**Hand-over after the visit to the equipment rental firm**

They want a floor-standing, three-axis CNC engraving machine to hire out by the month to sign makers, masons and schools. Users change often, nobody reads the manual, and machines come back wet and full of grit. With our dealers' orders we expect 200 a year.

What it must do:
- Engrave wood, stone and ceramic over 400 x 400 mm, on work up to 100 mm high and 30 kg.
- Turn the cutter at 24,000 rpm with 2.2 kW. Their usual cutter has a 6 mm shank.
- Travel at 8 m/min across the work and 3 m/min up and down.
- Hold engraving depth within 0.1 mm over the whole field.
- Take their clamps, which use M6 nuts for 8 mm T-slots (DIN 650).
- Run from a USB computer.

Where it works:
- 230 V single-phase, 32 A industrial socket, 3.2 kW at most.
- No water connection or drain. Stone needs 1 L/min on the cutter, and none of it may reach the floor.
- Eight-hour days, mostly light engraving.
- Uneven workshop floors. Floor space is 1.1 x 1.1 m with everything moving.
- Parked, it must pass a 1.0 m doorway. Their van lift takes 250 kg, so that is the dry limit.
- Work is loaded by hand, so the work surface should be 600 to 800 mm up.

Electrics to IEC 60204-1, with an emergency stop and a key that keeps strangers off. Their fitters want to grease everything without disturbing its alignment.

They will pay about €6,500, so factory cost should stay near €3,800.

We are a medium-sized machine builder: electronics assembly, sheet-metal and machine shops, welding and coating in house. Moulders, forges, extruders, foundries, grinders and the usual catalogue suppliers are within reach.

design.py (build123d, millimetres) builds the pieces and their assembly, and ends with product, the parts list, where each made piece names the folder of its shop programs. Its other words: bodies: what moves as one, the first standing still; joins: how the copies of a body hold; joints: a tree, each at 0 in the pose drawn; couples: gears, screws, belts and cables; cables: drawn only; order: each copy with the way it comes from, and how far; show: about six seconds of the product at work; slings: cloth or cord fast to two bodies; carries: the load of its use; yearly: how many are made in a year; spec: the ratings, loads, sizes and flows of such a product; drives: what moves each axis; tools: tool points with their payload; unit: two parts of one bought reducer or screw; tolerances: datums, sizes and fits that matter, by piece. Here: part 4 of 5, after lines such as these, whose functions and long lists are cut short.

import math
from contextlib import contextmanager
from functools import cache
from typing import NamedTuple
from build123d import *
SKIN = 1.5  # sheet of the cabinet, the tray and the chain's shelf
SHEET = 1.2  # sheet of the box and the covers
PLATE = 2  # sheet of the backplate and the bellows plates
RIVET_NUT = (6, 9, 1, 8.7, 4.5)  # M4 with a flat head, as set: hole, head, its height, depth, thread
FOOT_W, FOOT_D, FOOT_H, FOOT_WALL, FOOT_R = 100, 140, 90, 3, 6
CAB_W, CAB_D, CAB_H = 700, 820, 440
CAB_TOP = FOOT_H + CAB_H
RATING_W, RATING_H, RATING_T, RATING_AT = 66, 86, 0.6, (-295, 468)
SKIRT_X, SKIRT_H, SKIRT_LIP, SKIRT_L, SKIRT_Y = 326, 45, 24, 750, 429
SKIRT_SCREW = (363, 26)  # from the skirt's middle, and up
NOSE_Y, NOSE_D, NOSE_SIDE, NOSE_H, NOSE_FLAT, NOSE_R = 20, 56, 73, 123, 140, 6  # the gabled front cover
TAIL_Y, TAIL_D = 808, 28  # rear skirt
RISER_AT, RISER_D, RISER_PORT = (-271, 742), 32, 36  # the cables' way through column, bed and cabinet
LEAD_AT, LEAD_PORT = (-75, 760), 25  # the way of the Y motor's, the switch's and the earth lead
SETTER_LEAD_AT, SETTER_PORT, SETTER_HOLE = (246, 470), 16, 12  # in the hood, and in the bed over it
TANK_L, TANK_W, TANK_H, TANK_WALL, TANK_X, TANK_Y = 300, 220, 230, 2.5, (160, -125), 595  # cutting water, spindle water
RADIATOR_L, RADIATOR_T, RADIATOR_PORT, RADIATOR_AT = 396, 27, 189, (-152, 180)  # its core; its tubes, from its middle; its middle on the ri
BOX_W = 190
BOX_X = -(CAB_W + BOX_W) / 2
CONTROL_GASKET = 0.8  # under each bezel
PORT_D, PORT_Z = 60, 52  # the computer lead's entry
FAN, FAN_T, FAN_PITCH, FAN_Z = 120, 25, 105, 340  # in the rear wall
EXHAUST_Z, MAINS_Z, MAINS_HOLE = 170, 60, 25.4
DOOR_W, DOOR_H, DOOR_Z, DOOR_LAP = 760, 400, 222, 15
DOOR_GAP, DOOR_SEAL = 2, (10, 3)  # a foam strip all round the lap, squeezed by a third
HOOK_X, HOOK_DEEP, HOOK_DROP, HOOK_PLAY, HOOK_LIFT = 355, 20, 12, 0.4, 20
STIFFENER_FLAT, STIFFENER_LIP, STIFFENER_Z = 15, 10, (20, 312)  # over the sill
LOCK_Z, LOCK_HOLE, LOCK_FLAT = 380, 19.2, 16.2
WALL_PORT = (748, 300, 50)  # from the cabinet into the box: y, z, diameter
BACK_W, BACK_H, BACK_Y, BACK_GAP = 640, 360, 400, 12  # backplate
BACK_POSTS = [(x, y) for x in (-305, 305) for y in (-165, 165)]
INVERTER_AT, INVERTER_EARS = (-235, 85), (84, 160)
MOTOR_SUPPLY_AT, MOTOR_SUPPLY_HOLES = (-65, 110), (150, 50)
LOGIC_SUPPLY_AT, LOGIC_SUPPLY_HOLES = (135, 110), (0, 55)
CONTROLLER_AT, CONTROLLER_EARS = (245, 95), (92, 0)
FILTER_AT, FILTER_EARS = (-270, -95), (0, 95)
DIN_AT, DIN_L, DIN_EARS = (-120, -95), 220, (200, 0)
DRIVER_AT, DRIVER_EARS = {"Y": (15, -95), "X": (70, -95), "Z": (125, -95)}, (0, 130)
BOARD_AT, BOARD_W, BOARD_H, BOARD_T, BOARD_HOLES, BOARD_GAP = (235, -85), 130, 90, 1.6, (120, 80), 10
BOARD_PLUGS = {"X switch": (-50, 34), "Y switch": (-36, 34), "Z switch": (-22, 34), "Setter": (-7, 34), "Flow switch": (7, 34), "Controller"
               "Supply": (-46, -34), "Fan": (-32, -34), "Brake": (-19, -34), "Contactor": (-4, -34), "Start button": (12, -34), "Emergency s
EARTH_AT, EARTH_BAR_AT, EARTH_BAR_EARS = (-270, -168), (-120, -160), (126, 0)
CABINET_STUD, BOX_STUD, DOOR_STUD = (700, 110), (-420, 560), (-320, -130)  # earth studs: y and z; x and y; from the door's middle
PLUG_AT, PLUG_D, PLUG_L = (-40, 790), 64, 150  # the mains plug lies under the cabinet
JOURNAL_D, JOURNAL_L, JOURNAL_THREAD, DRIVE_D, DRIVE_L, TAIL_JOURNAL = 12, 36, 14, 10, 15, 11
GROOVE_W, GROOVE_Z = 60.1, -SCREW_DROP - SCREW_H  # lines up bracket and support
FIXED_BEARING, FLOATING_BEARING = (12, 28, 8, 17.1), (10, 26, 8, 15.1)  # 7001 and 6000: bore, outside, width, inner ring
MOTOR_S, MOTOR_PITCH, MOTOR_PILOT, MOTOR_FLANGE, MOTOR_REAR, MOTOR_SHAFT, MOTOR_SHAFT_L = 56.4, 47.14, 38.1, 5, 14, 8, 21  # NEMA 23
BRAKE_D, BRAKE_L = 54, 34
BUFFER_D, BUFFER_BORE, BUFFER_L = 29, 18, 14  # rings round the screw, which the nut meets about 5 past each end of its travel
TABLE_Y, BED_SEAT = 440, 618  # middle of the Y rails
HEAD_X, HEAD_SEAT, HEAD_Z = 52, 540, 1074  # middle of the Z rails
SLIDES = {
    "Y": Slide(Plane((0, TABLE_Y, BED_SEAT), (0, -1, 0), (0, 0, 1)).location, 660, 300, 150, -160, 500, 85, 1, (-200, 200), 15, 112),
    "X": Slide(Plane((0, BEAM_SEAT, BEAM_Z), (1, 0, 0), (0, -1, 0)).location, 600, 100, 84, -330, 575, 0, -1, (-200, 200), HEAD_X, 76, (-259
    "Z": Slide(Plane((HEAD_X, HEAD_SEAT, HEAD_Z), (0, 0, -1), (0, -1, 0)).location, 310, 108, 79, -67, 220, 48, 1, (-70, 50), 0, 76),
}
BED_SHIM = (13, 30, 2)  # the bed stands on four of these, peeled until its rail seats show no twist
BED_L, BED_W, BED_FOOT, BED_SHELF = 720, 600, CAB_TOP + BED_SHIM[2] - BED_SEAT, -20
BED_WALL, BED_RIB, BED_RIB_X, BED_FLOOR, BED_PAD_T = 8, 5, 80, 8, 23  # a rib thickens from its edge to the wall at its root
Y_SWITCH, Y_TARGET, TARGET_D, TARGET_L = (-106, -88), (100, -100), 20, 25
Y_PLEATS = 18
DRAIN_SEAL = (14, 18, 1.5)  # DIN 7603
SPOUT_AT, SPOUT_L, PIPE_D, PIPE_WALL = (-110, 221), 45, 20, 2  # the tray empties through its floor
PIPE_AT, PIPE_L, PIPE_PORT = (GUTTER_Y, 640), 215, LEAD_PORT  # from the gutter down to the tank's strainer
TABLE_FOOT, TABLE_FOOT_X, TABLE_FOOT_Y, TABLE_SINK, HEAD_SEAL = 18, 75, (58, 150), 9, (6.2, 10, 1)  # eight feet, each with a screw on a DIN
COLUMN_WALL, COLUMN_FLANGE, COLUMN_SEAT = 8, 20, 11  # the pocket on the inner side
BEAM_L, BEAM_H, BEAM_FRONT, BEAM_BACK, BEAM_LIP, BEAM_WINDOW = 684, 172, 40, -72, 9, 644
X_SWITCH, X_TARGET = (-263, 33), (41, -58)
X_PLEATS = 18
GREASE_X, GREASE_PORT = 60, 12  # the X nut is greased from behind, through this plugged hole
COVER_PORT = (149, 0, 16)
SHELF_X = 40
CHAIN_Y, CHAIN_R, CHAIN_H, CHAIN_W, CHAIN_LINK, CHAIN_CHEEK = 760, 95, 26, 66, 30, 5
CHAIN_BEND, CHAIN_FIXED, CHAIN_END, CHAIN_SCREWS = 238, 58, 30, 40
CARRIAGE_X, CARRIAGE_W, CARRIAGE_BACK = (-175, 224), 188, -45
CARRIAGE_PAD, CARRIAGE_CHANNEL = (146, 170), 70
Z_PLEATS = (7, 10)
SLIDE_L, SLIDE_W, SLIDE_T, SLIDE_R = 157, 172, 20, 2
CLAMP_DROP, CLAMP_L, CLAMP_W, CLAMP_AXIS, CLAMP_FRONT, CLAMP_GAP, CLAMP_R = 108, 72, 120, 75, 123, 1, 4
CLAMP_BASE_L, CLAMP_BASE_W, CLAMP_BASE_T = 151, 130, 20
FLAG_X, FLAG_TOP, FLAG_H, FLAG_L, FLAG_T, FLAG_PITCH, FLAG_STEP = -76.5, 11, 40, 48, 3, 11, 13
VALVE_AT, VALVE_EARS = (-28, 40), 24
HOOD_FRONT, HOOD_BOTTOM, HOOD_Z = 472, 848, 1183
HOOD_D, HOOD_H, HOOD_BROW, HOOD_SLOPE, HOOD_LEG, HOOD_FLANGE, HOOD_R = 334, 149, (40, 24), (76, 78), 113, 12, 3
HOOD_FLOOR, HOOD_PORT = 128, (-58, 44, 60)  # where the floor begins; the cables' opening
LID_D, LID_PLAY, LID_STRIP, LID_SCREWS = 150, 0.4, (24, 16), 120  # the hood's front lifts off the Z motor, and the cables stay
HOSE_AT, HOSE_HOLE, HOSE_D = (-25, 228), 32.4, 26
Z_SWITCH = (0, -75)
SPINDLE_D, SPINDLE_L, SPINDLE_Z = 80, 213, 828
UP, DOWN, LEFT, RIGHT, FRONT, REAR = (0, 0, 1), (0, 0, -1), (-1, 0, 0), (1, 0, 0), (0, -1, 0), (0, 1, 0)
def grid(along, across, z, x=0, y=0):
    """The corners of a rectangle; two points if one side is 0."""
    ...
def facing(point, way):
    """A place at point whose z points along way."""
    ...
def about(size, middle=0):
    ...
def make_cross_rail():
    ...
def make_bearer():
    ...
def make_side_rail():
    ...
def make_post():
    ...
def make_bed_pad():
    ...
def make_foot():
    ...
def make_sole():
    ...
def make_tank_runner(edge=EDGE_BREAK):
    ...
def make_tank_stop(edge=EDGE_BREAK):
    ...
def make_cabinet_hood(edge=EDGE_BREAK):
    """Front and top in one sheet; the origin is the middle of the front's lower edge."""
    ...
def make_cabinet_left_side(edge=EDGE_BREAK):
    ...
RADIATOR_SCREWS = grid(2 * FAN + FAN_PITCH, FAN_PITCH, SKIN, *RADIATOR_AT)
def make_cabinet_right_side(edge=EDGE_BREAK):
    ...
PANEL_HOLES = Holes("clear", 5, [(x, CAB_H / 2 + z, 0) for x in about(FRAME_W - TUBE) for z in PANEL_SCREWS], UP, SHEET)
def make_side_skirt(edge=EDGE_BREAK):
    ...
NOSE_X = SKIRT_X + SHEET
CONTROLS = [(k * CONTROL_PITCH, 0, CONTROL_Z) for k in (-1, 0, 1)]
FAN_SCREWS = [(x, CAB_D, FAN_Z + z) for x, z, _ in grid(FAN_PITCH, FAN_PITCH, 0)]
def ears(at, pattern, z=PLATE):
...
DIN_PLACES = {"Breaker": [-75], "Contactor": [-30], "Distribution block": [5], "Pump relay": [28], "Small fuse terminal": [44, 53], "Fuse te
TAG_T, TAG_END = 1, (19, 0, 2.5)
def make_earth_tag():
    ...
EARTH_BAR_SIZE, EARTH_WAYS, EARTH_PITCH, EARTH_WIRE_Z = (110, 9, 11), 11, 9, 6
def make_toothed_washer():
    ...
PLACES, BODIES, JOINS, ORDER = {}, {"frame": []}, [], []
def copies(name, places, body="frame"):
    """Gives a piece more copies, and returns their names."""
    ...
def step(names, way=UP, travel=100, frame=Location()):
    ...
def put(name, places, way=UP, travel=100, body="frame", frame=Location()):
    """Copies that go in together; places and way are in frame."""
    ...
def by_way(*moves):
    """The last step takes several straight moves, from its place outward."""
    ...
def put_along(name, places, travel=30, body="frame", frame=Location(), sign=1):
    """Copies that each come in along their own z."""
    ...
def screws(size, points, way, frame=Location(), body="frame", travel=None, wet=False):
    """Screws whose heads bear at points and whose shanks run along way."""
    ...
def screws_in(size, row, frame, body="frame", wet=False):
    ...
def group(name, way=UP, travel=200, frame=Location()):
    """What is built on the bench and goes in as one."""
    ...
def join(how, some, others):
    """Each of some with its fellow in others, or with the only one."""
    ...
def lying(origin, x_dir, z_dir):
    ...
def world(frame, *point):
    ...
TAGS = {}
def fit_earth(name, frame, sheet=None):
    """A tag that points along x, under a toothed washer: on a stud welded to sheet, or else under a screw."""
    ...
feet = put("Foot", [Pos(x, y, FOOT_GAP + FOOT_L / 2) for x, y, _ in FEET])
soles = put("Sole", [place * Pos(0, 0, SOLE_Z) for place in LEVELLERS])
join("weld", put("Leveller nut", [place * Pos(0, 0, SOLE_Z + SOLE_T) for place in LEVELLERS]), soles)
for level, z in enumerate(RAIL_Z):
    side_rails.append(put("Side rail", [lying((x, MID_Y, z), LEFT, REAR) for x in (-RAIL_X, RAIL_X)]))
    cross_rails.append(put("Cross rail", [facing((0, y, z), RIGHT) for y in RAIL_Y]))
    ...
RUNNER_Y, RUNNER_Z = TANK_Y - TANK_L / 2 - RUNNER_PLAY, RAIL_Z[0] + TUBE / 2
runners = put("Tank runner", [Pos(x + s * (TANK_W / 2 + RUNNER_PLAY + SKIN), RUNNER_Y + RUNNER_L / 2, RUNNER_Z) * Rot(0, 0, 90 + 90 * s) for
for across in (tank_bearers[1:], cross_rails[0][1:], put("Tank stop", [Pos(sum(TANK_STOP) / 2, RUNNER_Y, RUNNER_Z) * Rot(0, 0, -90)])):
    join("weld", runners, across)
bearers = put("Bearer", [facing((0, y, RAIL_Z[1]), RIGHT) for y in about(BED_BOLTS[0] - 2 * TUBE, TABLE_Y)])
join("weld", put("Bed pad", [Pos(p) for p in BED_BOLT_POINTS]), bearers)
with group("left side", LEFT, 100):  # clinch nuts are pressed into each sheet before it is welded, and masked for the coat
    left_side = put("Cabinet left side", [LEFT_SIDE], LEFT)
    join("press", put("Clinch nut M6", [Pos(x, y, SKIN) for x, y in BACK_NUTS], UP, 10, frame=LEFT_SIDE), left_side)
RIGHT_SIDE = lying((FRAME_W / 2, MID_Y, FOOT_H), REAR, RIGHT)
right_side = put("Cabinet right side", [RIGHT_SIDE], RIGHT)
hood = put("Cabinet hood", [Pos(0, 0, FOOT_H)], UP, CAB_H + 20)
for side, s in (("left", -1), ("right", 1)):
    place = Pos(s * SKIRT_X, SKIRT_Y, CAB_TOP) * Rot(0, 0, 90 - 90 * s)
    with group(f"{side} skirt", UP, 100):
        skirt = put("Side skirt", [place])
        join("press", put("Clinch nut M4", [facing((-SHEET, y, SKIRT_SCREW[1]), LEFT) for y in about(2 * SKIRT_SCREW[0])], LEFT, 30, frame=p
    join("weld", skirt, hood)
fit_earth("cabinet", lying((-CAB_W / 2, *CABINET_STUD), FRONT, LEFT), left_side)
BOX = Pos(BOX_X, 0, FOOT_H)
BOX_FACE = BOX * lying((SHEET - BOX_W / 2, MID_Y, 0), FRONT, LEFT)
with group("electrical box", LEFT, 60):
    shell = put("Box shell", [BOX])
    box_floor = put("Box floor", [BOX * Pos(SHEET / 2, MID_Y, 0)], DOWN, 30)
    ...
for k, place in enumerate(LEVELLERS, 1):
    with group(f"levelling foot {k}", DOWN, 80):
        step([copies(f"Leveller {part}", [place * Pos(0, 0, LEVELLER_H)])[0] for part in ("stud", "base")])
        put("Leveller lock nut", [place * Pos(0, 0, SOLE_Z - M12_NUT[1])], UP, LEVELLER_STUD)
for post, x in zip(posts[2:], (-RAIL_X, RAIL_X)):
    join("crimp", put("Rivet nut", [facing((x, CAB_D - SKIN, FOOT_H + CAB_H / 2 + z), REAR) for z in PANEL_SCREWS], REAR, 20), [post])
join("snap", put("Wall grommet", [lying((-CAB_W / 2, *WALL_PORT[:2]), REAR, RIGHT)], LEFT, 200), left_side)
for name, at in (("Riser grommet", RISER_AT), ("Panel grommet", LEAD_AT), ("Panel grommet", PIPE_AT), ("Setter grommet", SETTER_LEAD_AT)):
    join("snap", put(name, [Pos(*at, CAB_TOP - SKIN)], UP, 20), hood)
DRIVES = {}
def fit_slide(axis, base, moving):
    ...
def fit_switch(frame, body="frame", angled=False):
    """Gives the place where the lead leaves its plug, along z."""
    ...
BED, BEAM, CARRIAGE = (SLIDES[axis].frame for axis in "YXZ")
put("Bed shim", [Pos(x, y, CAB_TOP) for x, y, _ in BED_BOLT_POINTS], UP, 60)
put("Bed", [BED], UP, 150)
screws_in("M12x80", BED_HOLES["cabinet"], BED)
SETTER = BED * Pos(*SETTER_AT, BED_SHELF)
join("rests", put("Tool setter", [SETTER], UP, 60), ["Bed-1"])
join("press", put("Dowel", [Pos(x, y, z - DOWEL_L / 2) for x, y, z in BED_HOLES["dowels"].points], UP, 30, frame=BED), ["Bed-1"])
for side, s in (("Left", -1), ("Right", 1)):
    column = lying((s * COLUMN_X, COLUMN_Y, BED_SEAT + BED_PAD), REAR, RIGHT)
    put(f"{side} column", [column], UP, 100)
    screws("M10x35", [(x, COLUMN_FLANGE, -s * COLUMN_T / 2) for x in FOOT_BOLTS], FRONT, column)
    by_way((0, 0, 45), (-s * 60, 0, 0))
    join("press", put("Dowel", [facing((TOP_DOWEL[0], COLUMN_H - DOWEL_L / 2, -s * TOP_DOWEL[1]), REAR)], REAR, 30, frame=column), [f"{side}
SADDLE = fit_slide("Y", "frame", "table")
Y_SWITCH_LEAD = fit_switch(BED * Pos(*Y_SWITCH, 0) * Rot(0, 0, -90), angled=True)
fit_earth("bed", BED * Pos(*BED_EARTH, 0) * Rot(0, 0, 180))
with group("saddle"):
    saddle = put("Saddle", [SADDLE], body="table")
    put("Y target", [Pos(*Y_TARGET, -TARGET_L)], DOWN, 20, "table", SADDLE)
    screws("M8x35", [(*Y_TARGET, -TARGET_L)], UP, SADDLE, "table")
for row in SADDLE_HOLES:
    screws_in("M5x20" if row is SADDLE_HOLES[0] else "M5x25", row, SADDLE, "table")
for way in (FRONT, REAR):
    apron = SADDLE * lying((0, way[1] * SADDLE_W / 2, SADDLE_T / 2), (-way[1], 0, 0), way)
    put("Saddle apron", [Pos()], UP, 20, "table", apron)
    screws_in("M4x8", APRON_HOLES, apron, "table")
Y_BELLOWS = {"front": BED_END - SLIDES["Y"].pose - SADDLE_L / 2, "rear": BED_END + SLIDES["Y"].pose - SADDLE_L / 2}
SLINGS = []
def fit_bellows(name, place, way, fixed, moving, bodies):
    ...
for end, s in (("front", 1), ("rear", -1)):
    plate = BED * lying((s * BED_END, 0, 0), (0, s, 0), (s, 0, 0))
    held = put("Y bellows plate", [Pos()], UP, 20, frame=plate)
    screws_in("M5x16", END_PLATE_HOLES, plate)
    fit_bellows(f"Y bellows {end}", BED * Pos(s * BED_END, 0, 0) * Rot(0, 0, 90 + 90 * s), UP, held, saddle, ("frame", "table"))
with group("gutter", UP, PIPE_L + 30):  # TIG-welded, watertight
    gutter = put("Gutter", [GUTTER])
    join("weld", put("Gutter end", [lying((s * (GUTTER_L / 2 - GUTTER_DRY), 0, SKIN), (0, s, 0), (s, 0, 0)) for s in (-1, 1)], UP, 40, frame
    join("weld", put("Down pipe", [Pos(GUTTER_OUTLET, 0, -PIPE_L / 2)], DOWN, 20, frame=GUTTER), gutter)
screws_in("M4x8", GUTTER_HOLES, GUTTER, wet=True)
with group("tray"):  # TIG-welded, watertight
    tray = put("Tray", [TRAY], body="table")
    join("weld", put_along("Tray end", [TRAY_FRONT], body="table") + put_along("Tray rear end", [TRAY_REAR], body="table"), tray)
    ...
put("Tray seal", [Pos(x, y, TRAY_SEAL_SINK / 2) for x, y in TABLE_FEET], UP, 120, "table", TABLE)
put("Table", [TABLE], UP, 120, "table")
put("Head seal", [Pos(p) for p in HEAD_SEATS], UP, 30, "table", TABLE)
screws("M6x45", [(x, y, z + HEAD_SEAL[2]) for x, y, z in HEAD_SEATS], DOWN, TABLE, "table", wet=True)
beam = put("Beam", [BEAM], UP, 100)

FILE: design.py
for s in (-1, 1):
    screws("M10x35", [(x, y - COLUMN_FLANGE, z) for x, y, z in BEAM_HOLES["columns"].points if s * x > 0], REAR, BEAM)
    by_way((0, 0, -45), (-s * 60, 0, 0))
fit_slide("X", "frame", "carriage")
join("press", put_along("Grease plug", [BEAM * facing((GREASE_X, 0, GROOVE_Z - BED_FLOOR), DOWN)], 50), beam)
X_SWITCH_LEAD = fit_switch(BEAM * lying((X_SWITCH[0], BEAM_H / 2, X_SWITCH[1]), UP, REAR))
with group("carriage", FRONT):
    carriage = put("Carriage", [CARRIAGE], body="carriage")
    screws("M8x12", CARRIAGE_TAPPED["target"].points, UP, CARRIAGE, "carriage")
for row, size in zip(CARRIAGE_SCREWS, ("M5x20", "M5x20", "M5x25")):
    screws_in(size, row, CARRIAGE, "carriage")
X_BELLOWS_END = BEAM_WINDOW / 2 + 0.4  # against the drafted end wall
X_BELLOWS = {side: X_BELLOWS_END - CARRIAGE_PAD[1] / 2 - s * HEAD_X for side, s in (("left", -1), ("right", 1))}
for side, s in (("left", -1), ("right", 1)):
    fit_bellows(f"X bellows {side}", BEAM * Pos(s * X_BELLOWS_END, 0, X_BELLOWS_Z) * Rot(0, 0, 90 + 90 * s), FRONT, beam, carriage, ("frame", "carriage"))
for name, s in (("Motor", -1), ("End", 1)):
    cover = BEAM * Pos(s * BEAM_WINDOW / 2, 0, BEAM_FRONT - COVER_DEEP / 2) * Rot(0, 0, 90 - 90 * s)
    with group(f"{name} cover", RIGHT, 200, cover):
        band = put(f"{name} cover band", [cover])
        join("weld", put(f"{name} cover front", [Pos(0, 0, COVER_DEEP / 2)], UP, 20, frame=cover), band)
        back = put(f"{name} cover back", [Pos(0, 0, -COVER_DEEP / 2 - SHEET)], DOWN, 20, frame=cover)
        join("weld", back, band)
        if s < 0:
            X_PORT = cover * Pos(*COVER_PORT[:2], -COVER_DEEP / 2 - SHEET)
            join("snap", put_along("Cover grommet", [X_PORT], sign=-1), back)
    screws("M4x8", [(x, y, COVER_DEEP / 2 + SHEET) for x, y, _ in COVER_HOLES], DOWN, cover)

# ---------------------------------------------------------------- head
Z_SLIDE = fit_slide("Z", "carriage", "slide")
z_slide = put("Z slide", [Z_SLIDE], FRONT, 50, "slide")
for row, size in zip(SLIDE_HOLES, ("M5x20", "M5x25")):
    screws_in(size, row, Z_SLIDE, "slide")
Z_BELLOWS = {"upper": -CARRIAGE_X[0] - SLIDE_L / 2, "lower": CARRIAGE_X[1] - SLIDE_L / 2}

for end, name, x, s in zip(Z_BELLOWS, ("Z bellows plate", "Z bottom plate"), CARRIAGE_X, (-1, 1)):
    plate = CARRIAGE * lying((x, 0, 0), (0, s, 0), (s, 0, 0))
    held = put(name, [plate], FRONT, 100, "carriage")
    screws_in("M4x8", Z_PLATE_HOLES, plate, "carriage")
    fit_bellows(f"Z bellows {end}", CARRIAGE * Pos(x, 0, 0) * Rot(0, 0, 90 + 90 * s), FRONT, held, z_slide, ("carriage", "slide"))

HOOD = Pos(HEAD_X, HOOD_FRONT, HOOD_Z)
GLAND = HOOD * Pos(*HOSE_AT, HOOD_H)
with group("head cover", UP, 520):
    roof = put("Head roof", [HOOD], body="carriage")
    with group("lid strip", DOWN, 30):
        place = HOOD * Pos(0, LID_D, HOOD_H - 2 * SHEET)
        strip = put("Lid strip", [place], body="carriage")
        join("press", put("Clinch nut M4", [facing(p, DOWN) for p in LID_NUTS.points], DOWN, 10, "carriage", place), strip)
    join("weld", strip, roof)  # spot welds
    with group("head left side", LEFT, 30):
        cheeks = put("Head left side", [HOOD * Pos(-CARRIAGE_W / 2, 0, 0)], body="carriage")
        join("press", put("Clinch nut M3", [facing((-CARRIAGE_W / 2, *p), RIGHT) for p in Z_SWITCH_NUTS], RIGHT, 20, "carriage", HOOD), cheeks)
    cheeks = cheeks + put("Head right side", [HOOD * Pos(CARRIAGE_W / 2, 0, 0)], RIGHT, 30, "carriage")
    with group("head floor", DOWN, 30):
        head_floor = put("Head floor", [HOOD * Pos(0, HOOD_FLOOR, 0)], body="carriage")
        join("press", put("Clinch nut M4", [Pos(x, HOOD_FLOOR + y, PLATE) for x, y, _ in HOOD_NUTS.points], UP, 10, "carriage", HOOD), head_floor)
    join("weld", cheeks, roof)
    join("weld", cheeks, head_floor)
    put("Hose gland", [GLAND], UP, 30, "carriage")
    put("Hose gland nut", [GLAND * facing((0, 0, -SHEET), DOWN)], body="carriage")
    by_way((0, 0, -30), (0, -160, 0), (0, 0, -500))
for way in (LEFT, RIGHT):
    screws("M4x8", [(-way[0] * (CARRIAGE_W / 2 + SHEET), *p) for p in HOOD_SCREWS], way, HOOD, "carriage")
Z_SWITCH_LEAD = fit_switch(HOOD * lying((-CARRIAGE_W / 2 - SHEET, *Z_SWITCH), FRONT, LEFT), "carriage")
with group("head lid", UP, HOOD_H + 30):
    lid = put("Head lid", [HOOD], body="carriage")
    join("weld", put("Lid tongue", [HOOD * lying((0, 2 * SHEET, 0), RIGHT, FRONT)], REAR, 20, "carriage"), lid)  # spot welds
screws_in("M4x8", LID_HOLES, HOOD, "carriage")

CLAMP = Z_SLIDE * Pos(CLAMP_DROP, 0, SLIDE_T)
SPINDLE = Pos(*world(CLAMP, 0, 0, CLAMP_AXIS)[:2], SPINDLE_Z)
VALVE = Pos(*world(CLAMP, VALVE_AT[0], CLAMP_W / 2, VALVE_AT[1]))
with group("clamp", FRONT):
    clamp = put("Clamp body", [CLAMP], body="slide")
    flag = CLAMP * Pos(FLAG_X, -CLAMP_BASE_W / 2, 0)
    put("Z flag", [flag], LEFT, 30, "slide")
    screws_in("M4x8", FLAG_HOLES, flag, "slide")
screws_in("M8x25", CLAMP_HOLES["slide"], CLAMP, "slide")
spindle_case = [*copies("Spindle housing", [SPINDLE], "slide"), *copies("Spindle stator", [SPINDLE], "slide"),
                *copies("Spindle front bearings", [SPINDLE * Pos(0, 0, FRONT_BEARING_Z)], "slide"), *copies("Spindle rear bearing", [SPINDLE * Pos(0, 0, REAR_BEARING_Z)], "slide")]
step(spindle_case + [copies(name, [SPINDLE], "spindle")[0] for name in ("Spindle shaft", "Collet", "Collet nut")], FRONT, 120)
CLAMP_CAP = CLAMP * Pos(0, 0, CLAMP_AXIS)
join("clamp", clamp + put("Clamp cap", [CLAMP_CAP], FRONT, 80, "slide"), spindle_case[:1])
screws_in("M6x55", CLAMP_CAP_HOLES, CLAMP_CAP, "slide")
join("clamp", put("Cutter", [SPINDLE], DOWN, 35, "spindle"), ["Collet-1"])
step(copies("Coolant valve", [VALVE], "slide") + copies("Coolant nozzle", [VALVE], "slide"), RIGHT, 100)
screws("M4x25", grid(0, VALVE_EARS, 0, VALVE_SIZE[0]), LEFT, VALVE, "slide")

SHELF = Pos(SHELF_X, BEAM_REAR, SHELF_Z)
with group("chain shelf", REAR, 50):
    shelf = put("Chain shelf", [SHELF])
    join("press", put("Clinch nut M4", [facing((x, y, 0), DOWN) for x, y, _ in SHELF_NUTS.points], DOWN, 10, frame=SHELF), shelf)
screws_in("M4x8", SHELF_HOLES, SHELF)
CHAIN = Pos(CHAIN_BEND, CHAIN_Y, CHAIN_TOP - CHAIN_R)
SLINGS.append([*put("Cable chain", [CHAIN], RIGHT, 350), "frame", "carriage"])
for way, body in ((DOWN, "frame"), (UP, "carriage")):
    screws("M4x8", grid(0, CHAIN_SCREWS, way[2] * (CHAIN_R + CHAIN_H / 2 - CHAIN_BAR), CHAIN_START + CHAIN_END / 2), way, CHAIN, body)

# ---------------------------------------------------------------- skirts
NOSE = lying((0, NOSE_Y + SHEET, CAB_TOP), RIGHT, FRONT)
with group("front cover", FRONT, 100):
    join("weld", put("Front cover band", [NOSE]), put("Front cover face", [NOSE], FRONT, 20))
put("Rear skirt", [Pos(0, TAIL_Y, CAB_TOP)], REAR, 50)
for way in (LEFT, RIGHT):
    screws("M4x8", grid(0, 2 * SKIRT_SCREW[0], CAB_TOP + SKIRT_SCREW[1], -way[0] * NOSE_X, SKIRT_Y), way)
join("glue", put("Rating plate", [lying((RATING_AT[0], 0, RATING_AT[1]), RIGHT, FRONT)], FRONT, 20), hood)

# ---------------------------------------------------------------- electrics
CONTROL_PLACES = {name: BOX * lying(p, RIGHT, FRONT) * Pos(0, 0, CONTROL_GASKET) for name, p in zip(("Key switch", "Start button", "Emergency stop"), CONTROLS)}
MAINS = BOX * facing((0, CAB_D, MAINS_Z), REAR)
DOOR = BOX_FACE * Pos(0, DOOR_Z, SHEET + DOOR_GAP)
LOCK = DOOR * Pos(0, LOCK_Z - DOOR_Z, SHEET)
RING_DROP = RING_D / 2 + (KEY_EYE - RING_WIRE) / 2 - 0.1


def key_bunch(name, key, eye, turn, body="frame"):
    """The ring in a key's eye, and the spare key that hangs on it; y is up, and the key is turned about z."""
    middle = eye * Rot(0, 0, turn) * Pos(0, -RING_DROP, 0) * Rot(0, 0, -turn)
    ring, spare = copies(f"{name} ring", [middle], body), copies(f"{name} spare key", [middle * Pos(0, -RING_DROP, 0) * Rot(-90, 0, 0)], body)
    join("linked", [f"{name} {key}-1", *spare], ring)
    return ring + spare


for (name, frame), top in zip(CONTROL_PLACES.items(), ("cylinder", "cap", "head")):
    put("Control gasket", [frame * Pos(0, 0, -CONTROL_GASKET)], FRONT, 30)
    keys = key_bunch(name, top, frame * Pos(0, 0, KEY_TALL - KEY_EYE), KEY_DRAWN, name.lower()) if top == "cylinder" else []
    step(copies(f"{name} barrel", [frame]) + copies(f"{name} {top}", [frame], name.lower()) + keys, FRONT, 30)
    for part in ("nut", "contacts"):  # the contacts' carrier clips on the barrel
        put(f"{name} {part}", [frame])
        by_way((0, 70, 0), (-BOX_W, 0, 0))
join("snap", put("Port grommet", [BOX * facing((0, SHEET, PORT_Z), FRONT)], FRONT, 20), shell)
put("Mains gland", [MAINS], REAR, 30)
put("Mains gland nut", [MAINS * facing((0, 0, -SHEET), DOWN)])
by_way((0, -70, 0), (-BOX_W, 0, 0))
put("Fan", [BOX * facing((0, CAB_D - SHEET, FAN_Z), FRONT)])
by_way((0, -50, 0), (-BOX_W, 0, 0))
screws("M4x12", FAN_SCREWS, FRONT, BOX)

BACK = lying((-CAB_W / 2 - BACK_GAP, BACK_Y, FOOT_H + CAB_H / 2), FRONT, LEFT)
put("Standoff M6", [Pos(x, y, -BACK_GAP) for x, y in BACK_POSTS], UP, 200, frame=BACK)
with group("backplate", LEFT):  # it is wired on the bench, and goes in through the door
    backplate = put("Backplate", [BACK], LEFT)
    for d, points in BACKPLATE_NUTS.items():
        join("press", put(f"Clinch nut M{d}", [facing((x, y, 0), DOWN) for x, y, _ in points], DOWN, 10, frame=BACK), backplate)
    for name, at, row, size in (("Motor supply", MOTOR_SUPPLY_AT, 1, "M4x6"), ("Logic supply", LOGIC_SUPPLY_AT, 2, "M3x6")):
        put(name, [Pos(*at, PLATE)], UP, 40, frame=BACK)
        screws_in(size, BACKPLATE_HOLES[row], BACK)
    din_rail = put("DIN rail", [Pos(*DIN_AT, PLATE)], UP, 20, frame=BACK)
    screws("M4x6", [(x, y, z + 1) for x, y, z in EARS["Rail"]], DOWN, BACK)
    fit_earth("cord", BACK * Pos(*EARTH_AT, PLATE))
    for name, places in DIN_PLACES.items():
        join("clamp", put(name, [Pos(DIN_AT[0] + x, DIN_AT[1], PLATE) for x in places], RIGHT, DIN_L, frame=BACK), din_rail)
    for name, places, key in (("Earth bar", [EARTH_BAR_AT], "Earth bar"), ("Mains filter", [FILTER_AT], "Filter"), ("Motion controller", [CONTROLLER_AT], "Controller"),
                              ("Stepper driver", DRIVER_AT.values(), "Drivers"), ("Inverter", [INVERTER_AT], "Inverter")):
        put(name, [Pos(*at, PLATE) for at in places], UP, 150, frame=BACK)
        screws("M4x8", [(x, y, z + EAR_T) for x, y, z in EARS[key]], DOWN, BACK)
    put("Standoff M3", [Pos(p) for p in ears(BOARD_AT, BOARD_HOLES)], UP, 20, frame=BACK)
    put("Interface board", [Pos(*BOARD_AT, PLATE + BOARD_GAP)], UP, 30, frame=BACK)
    screws("M3x6", ears(BOARD_AT, BOARD_HOLES, PLATE + BOARD_GAP + BOARD_T), DOWN, BACK)
screws_in("M6x10", BACKPLATE_HOLES[0], BACK)

with group("door"):
    door = put("Door", [DOOR], LEFT)
    sill = DOOR_LAP - DOOR_H / 2
    hooks = put("Door hook", [lying((x, sill, 0), DOWN, RIGHT) for x in about(2 * HOOK_X)], DOWN, 30, frame=DOOR)
    stiffeners = put("Door stiffener", [lying((0, sill + z, 0), DOWN, REAR) for z in STIFFENER_Z], DOWN, 30, frame=DOOR)
    join("weld", hooks + stiffeners, door)
    for hook in hooks:
        join("weld", stiffeners, [hook])
    fit_earth("door", DOOR * facing((*DOOR_STUD, 0), DOWN), door)
    join("glue", put("Door seal", [DOOR], RIGHT, 30), door)
    eye = LOCK * Pos(0, 0, KEY_L - KEYWAY)
    step(copies("Door lock barrel", [LOCK]) + copies("Door lock key", [eye]) + key_bunch("Door lock", "key", eye, 0), LEFT, 30)
    put("Door lock nut", [LOCK * facing((0, 0, -SHEET), DOWN)], RIGHT, 30)
    put("Door lock cam", [LOCK], RIGHT, 30)
by_way((0, 0, HOOK_DROP + 2), (-60, 0, 0))
MAINS_PLUG = facing((*PLUG_AT, PLUG_D / 2), LEFT)
put("Mains plug", [MAINS_PLUG], REAR, 100)

# ---------------------------------------------------------------- water
TANKS = [Pos(x, TANK_Y, RUNNER_Z + SKIN) for x in TANK_X]
PUMPS = [tank * Pos(0, PUMP_Y, TANK_WALL) for tank in TANKS]
OUTLET = Pos(0, PUMP_OUTLET, PUMP_SIZE[2] + 2)
FLOW_SWITCH = PUMPS[1] * OUTLET
RADIATOR = RIGHT_SIDE * Pos(*RADIATOR_AT, 0)
put("Radiator", [RADIATOR])
by_way((-50, 0, 0), (0, CAB_D, 0))
screws("M4x12", RADIATOR_SCREWS, DOWN, RIGHT_SIDE)
for name, place, pump, under in zip(("cutting water", "spindle water"), TANKS, PUMPS, (runners[:2], runners[2:])):
    with group(name, REAR, 450):
        tank = put("Tank", [place])
        join("rests", put("Pump", [pump], UP, TANK_H), tank)
        put("Flow switch" if pump is PUMPS[1] else "Hose nipple", [pump * OUTLET], UP, TANK_H)
        if pump is PUMPS[0]:
            join("rests", put("Strainer", [place * Pos(0, PIPE_AT[1] - TANK_Y, TANK_H)], UP, STRAINER_H + 10), tank)
    join("rests", tank * 2, under)
PANEL = lying((0, CAB_D - SKIN + RIVET_NUT[2], FOOT_H), LEFT, REAR)
put("Rear panel", [PANEL], REAR, 30)
screws("M4x12", [(x, y, SHEET) for x, y, _ in PANEL_HOLES.points], DOWN, PANEL)


CABLES = []
BLACK, GREY_CORE, BLUE_TUBE, CLEAR_TUBE, EARTH = "black rubber", "grey plastic", "#5a96d2 plastic", "#c9c4bf plastic", "#8fb020 plastic"


def stop(body, point, way):
    return [body, [round(v, 2) + 0 for v in point], [round(v, 3) + 0 for v in Vector(way).normalized()]]


def laid(d, *corners, body="frame"):
    """Straight runs between corners, with bends of a good three diameters."""
    corners = [Vector(*corner) for corner in corners]
    runs = [(b - a).normalized() for a, b in zip(corners, corners[1:])]
    stops = [stop(body, corners[0], runs[0])]
    for corner, a, b in zip(corners[1:], runs, runs[1:]):
        back = max(3.2 * d * math.tan(math.radians(a.get_angle(b)) / 2), d)
        stops += [stop(body, corner - a * back, a), stop(body, corner + b * back, b)]
    return [*stops, stop(body, corners[-1], runs[-1])]


def cable(d, finish, *runs):
    CABLES.append({"d": d, "finish": finish, "through": [point for run in runs for point in run]})


def on_plate(*corners):
    return [world(BACK, x, y, PLATE + z) for x, y, z in corners]


def jumper(d, finish, a, b, high):
    """From one terminal on the backplate to another, squarely where there is room."""
    corner = [(a[0], b[1], high)] * (min(abs(a[0] - b[0]), abs(a[1] - b[1])) > 7 * d)
    cable(d, finish, laid(d, *on_plate(a, (*a[:2], high), *corner, (*b[:2], high), b)))


# ---------------------------------------------------------------- terminals, on the backplate
def din_terminal(name, size, side, end, k=0):
    return DIN_AT[0] + DIN_PLACES[name][k] + side * size[0] / 4, DIN_AT[1] + end * (size[1] / 2 - 8), size[2] - 24


def motor_supply_terminal(k):
    return MOTOR_SUPPLY_AT[0] + MOTOR_SUPPLY_SIZE[0] / 2 - 8, MOTOR_SUPPLY_AT[1] + 9.5 * (k - 4), MOTOR_SUPPLY_SIZE[2] - 15


def logic_supply_terminal(k):
    return LOGIC_SUPPLY_AT[0] + 9.5 * (k - 2), LOGIC_SUPPLY_AT[1] + 7 - LOGIC_SUPPLY_SIZE[1] / 2, LOGIC_SUPPLY_SIZE[2] - 15


def driver_terminal(axis, y):
    return DRIVER_AT[axis][0] + 6, DRIVER_AT[axis][1] + y, DRIVER_SIZE[2] + 10


def plug(name):
    return BOARD_AT[0] + BOARD_PLUGS[name][0], BOARD_AT[1] + BOARD_PLUGS[name][1], BOARD_GAP + BOARD_T


breaker = lambda side, end: din_terminal("Breaker", BREAKER_SIZE, side, end)
contactor = lambda side, end: din_terminal("Contactor", CONTACTOR_SIZE, side, end)
distributor = lambda side, end: din_terminal("Distribution block", DISTRIBUTOR_SIZE, side, end)
relay = lambda side, end: din_terminal("Pump relay", RELAY_SIZE, side, end)
fuse = lambda k, end: din_terminal("Fuse terminal", FUSE_SIZE, 0, end, k)
small_fuse = lambda k, end: din_terminal("Small fuse terminal", FUSE_SIZE, 0, end, k)
filter_end = lambda end, x=0: (FILTER_AT[0] + x, FILTER_AT[1] + end * (FILTER_SIZE[1] / 2 - 8), FILTER_SIZE[2])
INVERTER_FOOT, CONTROLLER_FOOT = INVERTER_AT[1] - INVERTER_SIZE[1] / 2, CONTROLLER_AT[1] - CONTROLLER_SIZE[1] / 2
earth_way = lambda k, side, out=0: (EARTH_BAR_AT[0] + EARTH_PITCH * (k - EARTH_WAYS // 2), EARTH_BAR_AT[1] + side * (EARTH_BAR_SIZE[1] / 2 + out), EARTH_WIRE_Z)


def from_bar(k, high):
    """An earth wire leaves its way, and rises beside the DIN rail."""
    return [earth_way(k, 1), earth_way(k, 1, 15), (*earth_way(k, 1, 15)[:2], high)]


# ---------------------------------------------------------------- inside the box
inlet, (bx, by, _) = world(MAINS, 0, 0, -10), breaker(0, -1)
cord_in = on_plate((-370, -160, 81), (-290, -190, 35), (bx, -190, 35), (bx, by - 8, 35))
cord = [world(MAINS_PLUG, 0, 0, PLUG_L), (BOX_X, PLUG_AT[1], PLUG_D / 2), (BOX_X, CAB_D + 70, PLUG_D / 2), (BOX_X, CAB_D + 70, inlet[2])]
cable(13, BLACK, laid(13, *cord, *cord_in))
cable(3.5, EARTH, laid(13, *cord, inlet)[:-1], laid(3.5, inlet, *on_plate((-380, -160, 81), (-340, -150, 20), (-225, -140, 20), (-225, EARTH_AT[1], TAG_END[2])), TAGS["cord"]))
x, y, z = earth_way(0, 1, 12)
cable(3.5, EARTH, laid(3.5, *on_plate(earth_way(0, 1), (x, y, z), (-229, y, z), (-229, -118, 14), (-229, -20, 14), (-229, -20, 45), (-229, INVERTER_FOOT, 45))))
for k, (name, between) in enumerate((("cabinet", [(-370, 630, 110)]), ("box", []), ("door", [(-420, 330, 102), (-505, 330, 102), (-505, 560, 150)])), 4):  # the door's is long enough to set it down
    x, y, z = TAGS[name]
    cable(3.5, EARTH, laid(3.5, *on_plate(earth_way(k, -1), earth_way(k, -1, 35)), *between, (x, y - 22, z), (x, y, z)))
for k, (x, y, z), high in ((1, motor_supply_terminal(5), 138), (2, logic_supply_terminal(2), 152)):
    rise = from_bar(k, high)
    cable(3.5, EARTH, laid(3.5, *on_plate(*rise, (rise[-1][0], y, high), (x, y, high), (x, y, z))))
jumper(8, GREY_CORE, breaker(-1, 1), filter_end(1), 78)
jumper(8, GREY_CORE, filter_end(-1), contactor(-1, -1), 88)
jumper(8, GREY_CORE, contactor(-1, 1), distributor(1, 1), 88)
cable(8, GREY_CORE, laid(8, *on_plate(distributor(-1, 1), (*distributor(-1, 1)[:2], 122), (-200, -25, 122), (-200, INVERTER_FOOT, 122))))
jumper(4, GREY_CORE, distributor(-1, -1), fuse(0, -1), 72)
jumper(6, GREY_CORE, fuse(0, 1), motor_supply_terminal(7), 130)
jumper(4, GREY_CORE, distributor(1, -1), small_fuse(0, -1), 66)
jumper(3, GREY_CORE, small_fuse(0, 1), relay(-1, 1), 56)
jumper(4, GREY_CORE, filter_end(-1, -14), small_fuse(1, -1), 104)
jumper(6, GREY_CORE, small_fuse(1, 1), logic_supply_terminal(0), 146)
x, y, z = relay(-1, -1)
cable(3, GREY_CORE, laid(3, *on_plate((238, CONTROLLER_FOOT, 14), (238, 22, 14), (238, 22, 140), (x, 22, 140), (x, y, 140), (x, y, z))))
for k, axis in enumerate(DRIVER_AT):
    jumper(5, "red plastic", fuse(k + 1, 1), motor_supply_terminal(2 - k), 48)
    jumper(5, "red plastic", fuse(k + 1, -1), driver_terminal(axis, -42), 108 + 6 * k)
    x, terminal = CONTROLLER_AT[0] - 33 + 5.08 * k, driver_terminal(axis, -18)
    cable(4, GREY_CORE, laid(4, *on_plate((x, CONTROLLER_FOOT, 14), (x, 16, 14), (x, 16, 102 + 5 * k), (x, terminal[1], 102 + 5 * k), (*terminal[:2], 102 + 5 * k), terminal)))
cable(4, GREY_CORE, laid(4, *on_plate((228, CONTROLLER_FOOT, 14), (228, 20, 14), (228, 20, 120), (-150, 20, 120), (-150, 60, 120), (INVERTER_AT[0] + INVERTER_SIZE[0] / 2, 60, 120))))
x, y, _ = plug("Controller")
cable(5, GREY_CORE, laid(5, *on_plate(plug("Controller"), (x, y, 45), (x, -10, 45), (x, 12, 14), (x, CONTROLLER_FOOT, 14))))
jumper(4, "red plastic", logic_supply_terminal(4), plug("Supply"), 40)
jumper(4, GREY_CORE, plug("Brake"), driver_terminal("Z", -30), 102)
jumper(4, GREY_CORE, plug("Contactor"), contactor(1, -1), 136)
x, y, _ = plug("Fan")
cable(3, BLACK, laid(3, *on_plate(plug("Fan"), (x, y, 150), (-370, y, 150), (-370, 66, 132), (BACK_Y - CAB_D + SHEET + FAN_T, 66, 132))))
for (name, frame), (x, deep) in zip(CONTROL_PLACES.items(), ((0, KEY_DEPTH), (START_BLOCKS[0], START_DEPTH), (STOP_BLOCK_W / 2, STOP_DEEP))):
    (px, py, pz), (_, wy, wz) = world(frame, x, -14, 2 - deep), on_plate(plug(name))[0]
    high = min(px, world(BACK, 0, 0, 50)[0])
    cable(4, GREY_CORE, laid(4, (px, py, pz), (px, py + 25, pz), (high, py + 25, wz), (high, wy, wz), *on_plate(plug(name))))
usb = CONTROLLER_AT[1] + CONTROLLER_SIZE[1] / 2
cable(5, BLACK, laid(5, *on_plate((CONTROLLER_AT[0], usb - 8, 14), (CONTROLLER_AT[0], 195, 14), (CONTROLLER_AT[0], 195, 110), (318, 195, 110), (318, PORT_Z - CAB_H / 2, 81)), (BOX_X, 0, FOOT_H + PORT_Z)))

# ---------------------------------------------------------------- out of the box, up the left column and through the chain
# each lead: diameter; its place in the wall's grommet and its height over the backplate; its angle in the riser; its lane in the chain
LEADS = {"Spindle": (9, (-2, -12, 90), None, -4.5), "Z motor": (7, (-12, 8, 112), 270, -13.5), "X motor": (7, (-12, 0, 112), 180, None), "Y motor": (7, (-12, -8, 112), None, None),
         "Brake": (4, (8, -15, 102), 308, -20), "Z switch": (4, (8, -3, 60), 336, -25), "X switch": (4, (8, -9, 60), 225, None), "Y switch": (4, (8, 3, 60), None, None),
         "Setter": (4, (8, 9, 60), None, None), "Flow switch": (4, (8, 15, 60), None, None), "Pump 1": (6, (-2, 2, 90), None, None), "Pump 2": (6, (-2, 10, 90), None, None),
         "Bed earth": (3.5, (13, 0, 74), None, None), "Radiator": (3, (17, -6, 67), None, None), "Water in": (TUBE_D, None, 20, 5), "Water out": (TUBE_D, None, 72, 14), "Coolant": (TUBE_D, None, 124, 23)}
RISER_RING, CHAIN_LOW = 11, CHAIN_TOP - 2 * CHAIN_R


def leaving(name, terminal=None):
    """From a terminal that looks away from the backplate, along the middle lane, to the wall's grommet; and the lead's y and z there."""
    dx, dy, high = LEADS[name][1]
    x, y = BACK_Y - WALL_PORT[0] + dx, WALL_PORT[1] - FOOT_H - CAB_H / 2 + dy
    start = [terminal, (*terminal[:2], high), (terminal[0], y, high)] if terminal else [(-260, INVERTER_FOOT, high), (-260, y, high)]
    return on_plate(*start, (x, y, high)), WALL_PORT[0] - dx, WALL_PORT[1] + dy


def riser(name):
    angle = LEADS[name][2]
    return RISER_AT if angle is None else (RISER_AT[0] + RISER_RING * math.cos(math.radians(angle)), RISER_AT[1] + RISER_RING * math.sin(math.radians(angle)))


def rising(name, terminal=None):
    box, y, z = leaving(name, terminal)
    return [*box, (riser(name)[0], y, z), (*riser(name), 460)]


def chained(name, before, after):
    """From the riser through the chain, and on in the head."""
    d, y = LEADS[name][0], CHAIN_Y + LEADS[name][3]
    low = laid(d, *before, (*riser(name), CHAIN_LOW), (-120, y, CHAIN_LOW), (CHAIN_BEND, y, CHAIN_LOW))
    return [*low, stop("frame", (CHAIN_BEND + CHAIN_R, y, CHAIN_TOP - CHAIN_R), UP), *laid(d, (CHAIN_BEND, y, CHAIN_TOP), *after(y), body="carriage")]


def motor_plug(axis):
    return world(DRIVES[axis]["flange"], MOTOR_S / 2 + MOTOR_PLUG, 0, MOTOR_LEAD - SLIDES[axis].motor)


PORT_X = HEAD_X + HOOD_PORT[0] - 6
BRAKE_PLUG = world(DRIVES["Z"]["flange"], BRAKE_D / 2 + MOTOR_PLUG, 0, -SLIDES["Z"].motor - BRAKE_L / 2)
for name, terminal, (mx, my, mz) in (("Z motor", driver_terminal("Z", 30), motor_plug("Z")), ("Brake", driver_terminal("Z", 42), BRAKE_PLUG)):
    cable(LEADS[name][0], BLACK, chained(name, rising(name, terminal), lambda y: [(PORT_X, y, CHAIN_TOP), (PORT_X, y, mz), (mx - 40, my + 76, mz), (mx, my + 26, mz), (mx, my, mz)]))
sx, sy, sz = world(Z_SWITCH_LEAD, 0, 0, 0)
cable(4, BLACK, chained("Z switch", rising("Z switch", plug("Z switch")), lambda y: [(0, y, CHAIN_TOP), (0, sy + 90, CHAIN_TOP), (0, sy + 90, sz), (sx, sy + 90, sz), (sx, sy, sz)]))
sx, sy, sz = world(X_SWITCH_LEAD, 0, 0, 0)
cable(4, BLACK, laid(4, *rising("X switch", plug("X switch")), (*riser("X switch"), sz), (sx, sy + 25, sz), (sx, sy, sz)))
(px, py, pz), (rx, ry) = motor_plug("X"), riser("X motor")
cable(7, BLACK, laid(7, *rising("X motor", driver_terminal("X", 30)), (rx, ry, pz), (px, ry, pz), (px, py, pz)))

# the arch: a corrugated hose from the head's top to the spindle
ARCH = [(world(GLAND, 0, 0, -10), UP), (world(GLAND, 0, 0, 19), UP), ((47, 648, 1411), (0.26, -0.78, 0.57)), ((92, 525, 1436), (0.32, -0.93, -0.15)), ((131, 418, 1352), (0.12, -0.45, -0.9))]
ARCH_END = ((112, 398, 1215), (-0.35, 0.15, -1))
ARCH_NORMAL = Vector(0.96, 0.28, 0)


def arched(across=0, outward=0):
    shift = lambda point, way: Vector(*point) + ARCH_NORMAL * across + Vector(way).normalized().cross(ARCH_NORMAL) * outward
    return [*[stop("carriage", shift(*place), place[1]) for place in ARCH], stop("slide", shift(*ARCH_END), ARCH_END[1])]


cable(HOSE_D, BLACK, arched())
WATER_OUT = world(PUMPS[1], 60, 100, 0)
RADIATOR_OUT, RADIATOR_IN = [world(RADIATOR, x, FAN / 2 + 4 - TUBE_IN, -FAN_T - RADIATOR_T / 2) for x in about(2 * RADIATOR_PORT)]
cable(TUBE_D, CLEAR_TUBE, laid(TUBE_D, RADIATOR_OUT, (*RADIATOR_OUT[:2], 372), (*WATER_OUT[:2], 372), WATER_OUT))  # over the tank's rim
for name, finish, strand, before, end in (
    ("Spindle", GREY_CORE, (-4.2, -4.2), rising("Spindle"), world(SPINDLE, 0, 0, PLUG_TOP)),
    ("Water in", CLEAR_TUBE, (-4.2, 4.2), world(FLOW_SWITCH, 0, 0, FLOW_SWITCH_H - TUBE_IN), world(SPINDLE, -WATER_X, 0, WATER_TOP)),
    ("Water out", CLEAR_TUBE, (4.2, -4.2), RADIATOR_IN, world(SPINDLE, WATER_X, 0, WATER_TOP)),
    ("Coolant", BLUE_TUBE, (4.2, 4.2), world(PUMPS[0] * OUTLET, 0, 0, NIPPLE_H - TUBE_IN), world(VALVE, VALVE_SIZE[0] / 2, 0, VALVE_BARB - TUBE_IN)),
):
    if name != "Spindle":
        level = 385 + LEADS[name][3]
        before = [before, (*before[:2], level), (*riser(name), level)]
    hose = arched(*strand)
    gx, gy, gz = hose[0][1]
    runs = chained(name, before, lambda y: [(PORT_X, y, CHAIN_TOP), (PORT_X, y, 1225), (gx, gy, gz - 30), (gx, gy, gz)]), hose[1:], [stop("slide", (*end[:2], end[2] + z), DOWN) for z in ((TUBE_IN + 4, 0) if name == "Coolant" else (0,))]
    cable(LEADS[name][0], finish, *runs)
    if name == "Spindle":
        cable(2.5, EARTH, *runs)  # its fourth core


# ---------------------------------------------------------------- to the bed and the tanks
def overhead(name, terminal, high, *onward):
    """Through the wall, and up beside it, so that the tanks slide out under the lead."""
    box, y, z = leaving(name, terminal)
    return [*box, (-302, y, z), (-302, y, high), *onward]


(lx, ly), (px, py, pz) = LEAD_AT, motor_plug("Y")
cable(7, BLACK, laid(7, *overhead("Y motor", driver_terminal("Y", 30), 440, (lx, ly + 4, 440), (lx, ly + 4, 550), (lx - 5, py, 582), (lx - 5, py, pz), (px, py, pz))))
(sx, sy, sz), low = world(Y_SWITCH_LEAD, 0, 0, 0), BED_SEAT + BED_SHELF + 8  # close over the bed's shelf, under what moves
cable(4, BLACK, laid(4, *overhead("Y switch", plug("Y switch"), 448, (lx - 1, ly - 5, 448), (lx - 1, ly - 5, low), (lx + 12, ly - 60, low), (lx + 12, sy + 90, low), (sx, sy + 20, sz), (sx, sy, sz))))
(tx, ty, tz), rise = TAGS["bed"], from_bar(7, 0)[:2]
cable(3.5, EARTH, laid(3.5, *on_plate(rise[0]), *overhead("Bed earth", rise[1], 454, (tx, ly - 1, 454), (tx, ly - 1, low), (tx, ty + 50, low), (tx, ty + 15, tz), (tx, ty, tz))))
for k, (pump, terminal) in enumerate(zip(PUMPS, (relay(1, 1), small_fuse(0, 1)))):
    name, (px, py, pz), high, rise = f"Pump {k + 1}", world(pump, 0, -40, PUMP_SIZE[2]), 424 - 8 * k, from_bar(8 + k, 0)[:2]
    onward = (px, 715, high), (px, py, high), (px, py, pz)
    cable(6, BLACK, laid(6, *overhead(name, terminal, high, *onward)))
    cable(2.5, EARTH, laid(2.5, *on_plate(rise[0], rise[1], (*rise[1][:2], 40)))[:-1], laid(6, *overhead(name, rise[1], high, *onward))[1:])  # its third core
fx, fy, fz = world(FLOW_SWITCH, -16, 0, 50)
cable(4, BLACK, laid(4, *overhead("Flow switch", plug("Flow switch"), 378, (fx, 715, 378), (fx, fy, 378), (fx, fy, fz))))
fx, fy, fz = world(RADIATOR, 0, FAN / 2, -FAN_T / 2)
cable(3, BLACK, laid(3, *overhead("Radiator", logic_supply_terminal(3), 462, (fx, fy, 462), (fx, fy, fz))))
(hx, hy), (sx, sy, sz) = SETTER_LEAD_AT, world(SETTER, SETTER_D / 2, 0, 3)

slack = [(hx, hy, sz + 14), (hx, hy - 45, sz + 14), (hx, hy - 90, sz), (hx, 140, sz), (hx + 44, 140, sz), (hx + 44, sy - 70, sz), (sx, sy - 30, sz), (sx, sy, sz)]  # long enough to reach the whole table
cable(4, BLACK, laid(4, *overhead("Setter", plug("Setter"), 432, (hx, hy, 432), *slack)))


if __name__ == "__main__":
    assembly = Compound(children=[
        PLACES["Y bellows front"][0] * make_arched_bellows(Y_BELLOWS["front"], Y_ARCH, Y_PLEATS),  # Y bellows front-1
        PLACES["Y bellows rear"][0] * make_arched_bellows(Y_BELLOWS["rear"], Y_ARCH, Y_PLEATS),  # Y bellows rear-1
        PLACES["X bellows left"][0] * make_flat_bellows(X_BELLOWS["left"], X_BELLOWS_W, X_PLEATS),  # X bellows left-1
        PLACES["X bellows right"][0] * make_flat_bellows(X_BELLOWS["right"], X_BELLOWS_W, X_PLEATS),  # X bellows right-1
        PLACES["Z bellows upper"][0] * make_arched_bellows(Z_BELLOWS["upper"], Z_ARCH, Z_PLEATS[0]),  # Z bellows upper-1
        PLACES["Z bellows lower"][0] * make_arched_bellows(Z_BELLOWS["lower"], Z_ARCH, Z_PLEATS[1]),  # Z bellows lower-1
        PLACES["Cable chain"][0] * make_cable_chain(),  # Cable chain-1
        *[place * make_sole() for place in PLACES["Sole"]],  # Sole
        *[place * make_nut(12, *M12_NUT) for place in PLACES["Leveller nut"]],  # Leveller nut
        *[place * make_foot() for place in PLACES["Foot"]],  # Foot
        *[place * make_leveller_stud() for place in PLACES["Leveller stud"]],  # Leveller stud
        *[place * make_leveller_base() for place in PLACES["Leveller base"]],  # Leveller base
        *[place * make_nut(12, *M12_NUT) for place in PLACES["Leveller lock nut"]],  # Leveller lock nut
        *[place * make_cross_rail() for place in PLACES["Cross rail"]],  # Cross rail
        *[place * make_side_rail() for place in PLACES["Side rail"]],  # Side rail
        *[place * make_bearer() for place in PLACES["Bearer"]],  # Bearer
        *[place * make_post() for place in PLACES["Post"]],  # Post
        *[place * make_tank_runner() for place in PLACES["Tank runner"]],  # Tank runner
        PLACES["Tank stop"][0] * make_tank_stop(),  # Tank stop-1
        *[place * make_bed_pad() for place in PLACES["Bed pad"]],  # Bed pad
        PLACES["Cabinet left side"][0] * make_cabinet_left_side(),  # Cabinet left side-1
        *[place * make_clinch_nut(6) for place in PLACES["Clinch nut M6"]],  # Clinch nut M6
        PLACES["Cabinet right side"][0] * make_cabinet_right_side(),  # Cabinet right side-1
        PLACES["Cabinet hood"][0] * make_cabinet_hood(),  # Cabinet hood-1
        *[place * make_side_skirt() for place in PLACES["Side skirt"]],  # Side skirt
        *[place * make_clinch_nut(4) for place in PLACES["Clinch nut M4"]],  # Clinch nut M4
        *[place * make_earth_stud() for place in PLACES["Earth stud"]],  # Earth stud
        *[place * make_ring(*STUD_WASHER) for place in PLACES["Stud washer"]],  # Stud washer
        *[place * make_earth_tag() for place in PLACES["Earth tag"]],  # Earth tag
        *[place * make_toothed_washer() for place in PLACES["Toothed washer"]],  # Toothed washer
        *[place * make_nut(4, 7, 3.2) for place in PLACES["Earth nut"]],  # Earth nut
        *[place * make_rivet_nut() for place in PLACES["Rivet nut"]],  # Rivet nut
        PLACES["Wall grommet"][0] * make_grommet(WALL_PORT[2], 44, SKIN),  # Wall grommet-1
        PLACES["Riser grommet"][0] * make_grommet(RISER_PORT, RISER_D, SKIN, push_in=True),  # Riser grommet-1
        *[place * make_grommet(LEAD_PORT, PIPE_D, SKIN, push_in=True) for place in PLACES["Panel grommet"]],  # Panel grommet
        PLACES["Setter grommet"][0] * make_grommet(SETTER_PORT, 10, SKIN, push_in=True),  # Setter grommet-1
        *[place * make_ring(*BED_SHIM) for place in PLACES["Bed shim"]],  # Bed shim
        PLACES["Bed"][0] * make_bed(),  # Bed-1
        PLACES["Gutter"][0] * make_gutter(),  # Gutter-1
        *[place * make_gutter_end() for place in PLACES["Gutter end"]],  # Gutter end
        PLACES["Down pipe"][0] * make_down_pipe(),  # Down pipe-1
        *[place * make_dowel() for place in PLACES["Dowel"]],  # Dowel
        PLACES["Left column"][0] * make_left_column(),  # Left column-1
        PLACES["Right column"][0] * make_right_column(),  # Right column-1
        *[place * make_block() for place in PLACES["Y block"]],  # Y block
        *[place * make_rail("Y") for place in PLACES["Y rail"]],  # Y rail
        PLACES["Y ball screw"][0] * make_ball_screw("Y"),  # Y ball screw-1
        PLACES["Y ball nut"][0] * make_ball_nut(),  # Y ball nut-1
        *[place * make_angled_nipple() for place in PLACES["Angled grease nipple"]],  # Angled grease nipple
        *[place * make_nut_housing() for place in PLACES["Nut housing"]],  # Nut housing
        *[place * make_end_support() for place in PLACES["End support"]],  # End support
        *[place * make_ring(BUFFER_BORE, BUFFER_D, BUFFER_L) for place in PLACES["Buffer"]],  # Buffer
        *[place * make_bearing_sleeve() for place in PLACES["Bearing sleeve"]],  # Bearing sleeve
        *[place * make_motor_bracket() for place in PLACES["Motor bracket"]],  # Motor bracket
        *[place * make_inner_ring(FIXED_BEARING) for place in PLACES["Fixed bearing inner ring"]],  # Fixed bearing inner ring
        *[place * make_outer_ring(FIXED_BEARING) for place in PLACES["Fixed bearing outer ring"]],  # Fixed bearing outer ring
        *[place * make_bearing_cap() for place in PLACES["Bearing cap"]],  # Bearing cap
        *[place * make_lock_nut() for place in PLACES["Lock nut"]],  # Lock nut
        *[place * make_coupling_hub(DRIVE_D) for place in PLACES["Coupling screw hub"]],  # Coupling screw hub
        *[place * make_coupling_hub(MOTOR_SHAFT) for place in PLACES["Coupling motor hub"]],  # Coupling motor hub
        *[place * make_coupling_spider() for place in PLACES["Coupling spider"]],  # Coupling spider
        PLACES["Y motor flange"][0] * make_motor_flange(),  # Y motor flange-1
        PLACES["Y motor stator"][0] * make_motor_stator(SLIDES["Y"].motor),  # Y motor stator-1
        PLACES["Y motor rotor"][0] * make_motor_rotor(SLIDES["Y"].motor),  # Y motor rotor-1
        *[place * make_inner_ring(FLOATING_BEARING) for place in PLACES["Floating bearing inner ring"]],  # Floating bearing inner ring
        *[place * make_outer_ring(FLOATING_BEARING) for place in PLACES["Floating bearing outer ring"]],  # Floating bearing outer ring
        *[place * make_circlip_ring() for place in PLACES["Circlip"]],  # Circlip
        *[place * make_home_switch() for place in PLACES["Home switch"]],  # Home switch
        PLACES["Angled switch plug"][0] * make_angled_switch_plug(),  # Angled switch plug-1
        *[place * make_switch_plug() for place in PLACES["Switch plug"]],  # Switch plug
        PLACES["Saddle"][0] * make_saddle(),  # Saddle-1
        PLACES["Y target"][0] * make_ring(8.4, TARGET_D, TARGET_L),  # Y target-1
        *[place * make_saddle_apron() for place in PLACES["Saddle apron"]],  # Saddle apron
        *[place * make_y_bellows_plate() for place in PLACES["Y bellows plate"]],  # Y bellows plate
        *[place * make_tray_seal() for place in PLACES["Tray seal"]],  # Tray seal
        PLACES["Tray"][0] * make_tray(),  # Tray-1
        PLACES["Tray end"][0] * make_tray_end(),  # Tray end-1
        PLACES["Tray rear end"][0] * make_tray_rear_end(),  # Tray rear end-1
        PLACES["Tray spout"][0] * make_tray_spout(),  # Tray spout-1
        PLACES["Drain seal"][0] * make_ring(*DRAIN_SEAL),  # Drain seal-1
        PLACES["Drain cock"][0] * make_drain_cock(),  # Drain cock-1
        PLACES["Drain nut"][0] * make_nut(COCK_THREAD, 17, 4),  # Drain nut-1
        PLACES["Table"][0] * make_table(),  # Table-1
        *[place * make_ring(*HEAD_SEAL) for place in PLACES["Head seal"]],  # Head seal
        PLACES["Tool setter"][0] * make_tool_setter(),  # Tool setter-1
        PLACES["Beam"][0] * make_beam(),  # Beam-1
        *[place * make_block() for place in PLACES["X block"]],  # X block
        *[place * make_rail("X") for place in PLACES["X rail"]],  # X rail
        PLACES["X ball screw"][0] * make_ball_screw("X"),  # X ball screw-1
        PLACES["X ball nut"][0] * make_ball_nut(),  # X ball nut-1
        PLACES["Flush grease nipple"][0] * make_flush_nipple(),  # Flush grease nipple-1
        PLACES["Grease plug"][0] * make_grease_plug(),  # Grease plug-1
        PLACES["X motor flange"][0] * make_motor_flange(),  # X motor flange-1
        PLACES["X motor stator"][0] * make_motor_stator(SLIDES["X"].motor),  # X motor stator-1
        PLACES["X motor rotor"][0] * make_motor_rotor(SLIDES["X"].motor),  # X motor rotor-1
        PLACES["Carriage"][0] * make_carriage(),  # Carriage-1
        PLACES["Motor cover band"][0] * make_motor_cover_band(),  # Motor cover band-1
        PLACES["Motor cover front"][0] * make_motor_cover_front(),  # Motor cover front-1
        PLACES["Motor cover back"][0] * make_motor_cover_back(),  # Motor cover back-1
        PLACES["Cover grommet"][0] * make_grommet(COVER_PORT[2], 10, SHEET),  # Cover grommet-1
        PLACES["End cover band"][0] * make_end_cover_band(),  # End cover band-1
        PLACES["End cover front"][0] * make_end_cover_front(),  # End cover front-1
        PLACES["End cover back"][0] * make_end_cover_back(),  # End cover back-1
        *[place * make_block() for place in PLACES["Z block"]],  # Z block
        *[place * make_rail("Z") for place in PLACES["Z rail"]],  # Z rail
        PLACES["Z ball screw"][0] * make_ball_screw("Z"),  # Z ball screw-1
        PLACES["Z ball nut"][0] * make_ball_nut(),  # Z ball nut-1
        PLACES["Z motor flange"][0] * make_motor_flange(),  # Z motor flange-1
        PLACES["Z motor stator"][0] * make_motor_stator(SLIDES["Z"].motor),  # Z motor stator-1
        PLACES["Z motor rotor"][0] * make_motor_rotor(SLIDES["Z"].motor),  # Z motor rotor-1
        PLACES["Z motor brake"][0] * make_motor_brake(),  # Z motor brake-1
        PLACES["Z slide"][0] * make_z_slide(),  # Z slide-1
        PLACES["Z bellows plate"][0] * make_z_bellows_plate(),  # Z bellows plate-1
        PLACES["Z bottom plate"][0] * make_z_bottom_plate(),  # Z bottom plate-1
        PLACES["Head roof"][0] * make_head_roof(),  # Head roof-1
        PLACES["Lid strip"][0] * make_lid_strip(),  # Lid strip-1
        PLACES["Head lid"][0] * make_head_lid(),  # Head lid-1
        PLACES["Lid tongue"][0] * make_lid_tongue(),  # Lid tongue-1
        PLACES["Head left side"][0] * make_head_left_side(),  # Head left side-1
        *[place * make_clinch_nut(3) for place in PLACES["Clinch nut M3"]],  # Clinch nut M3
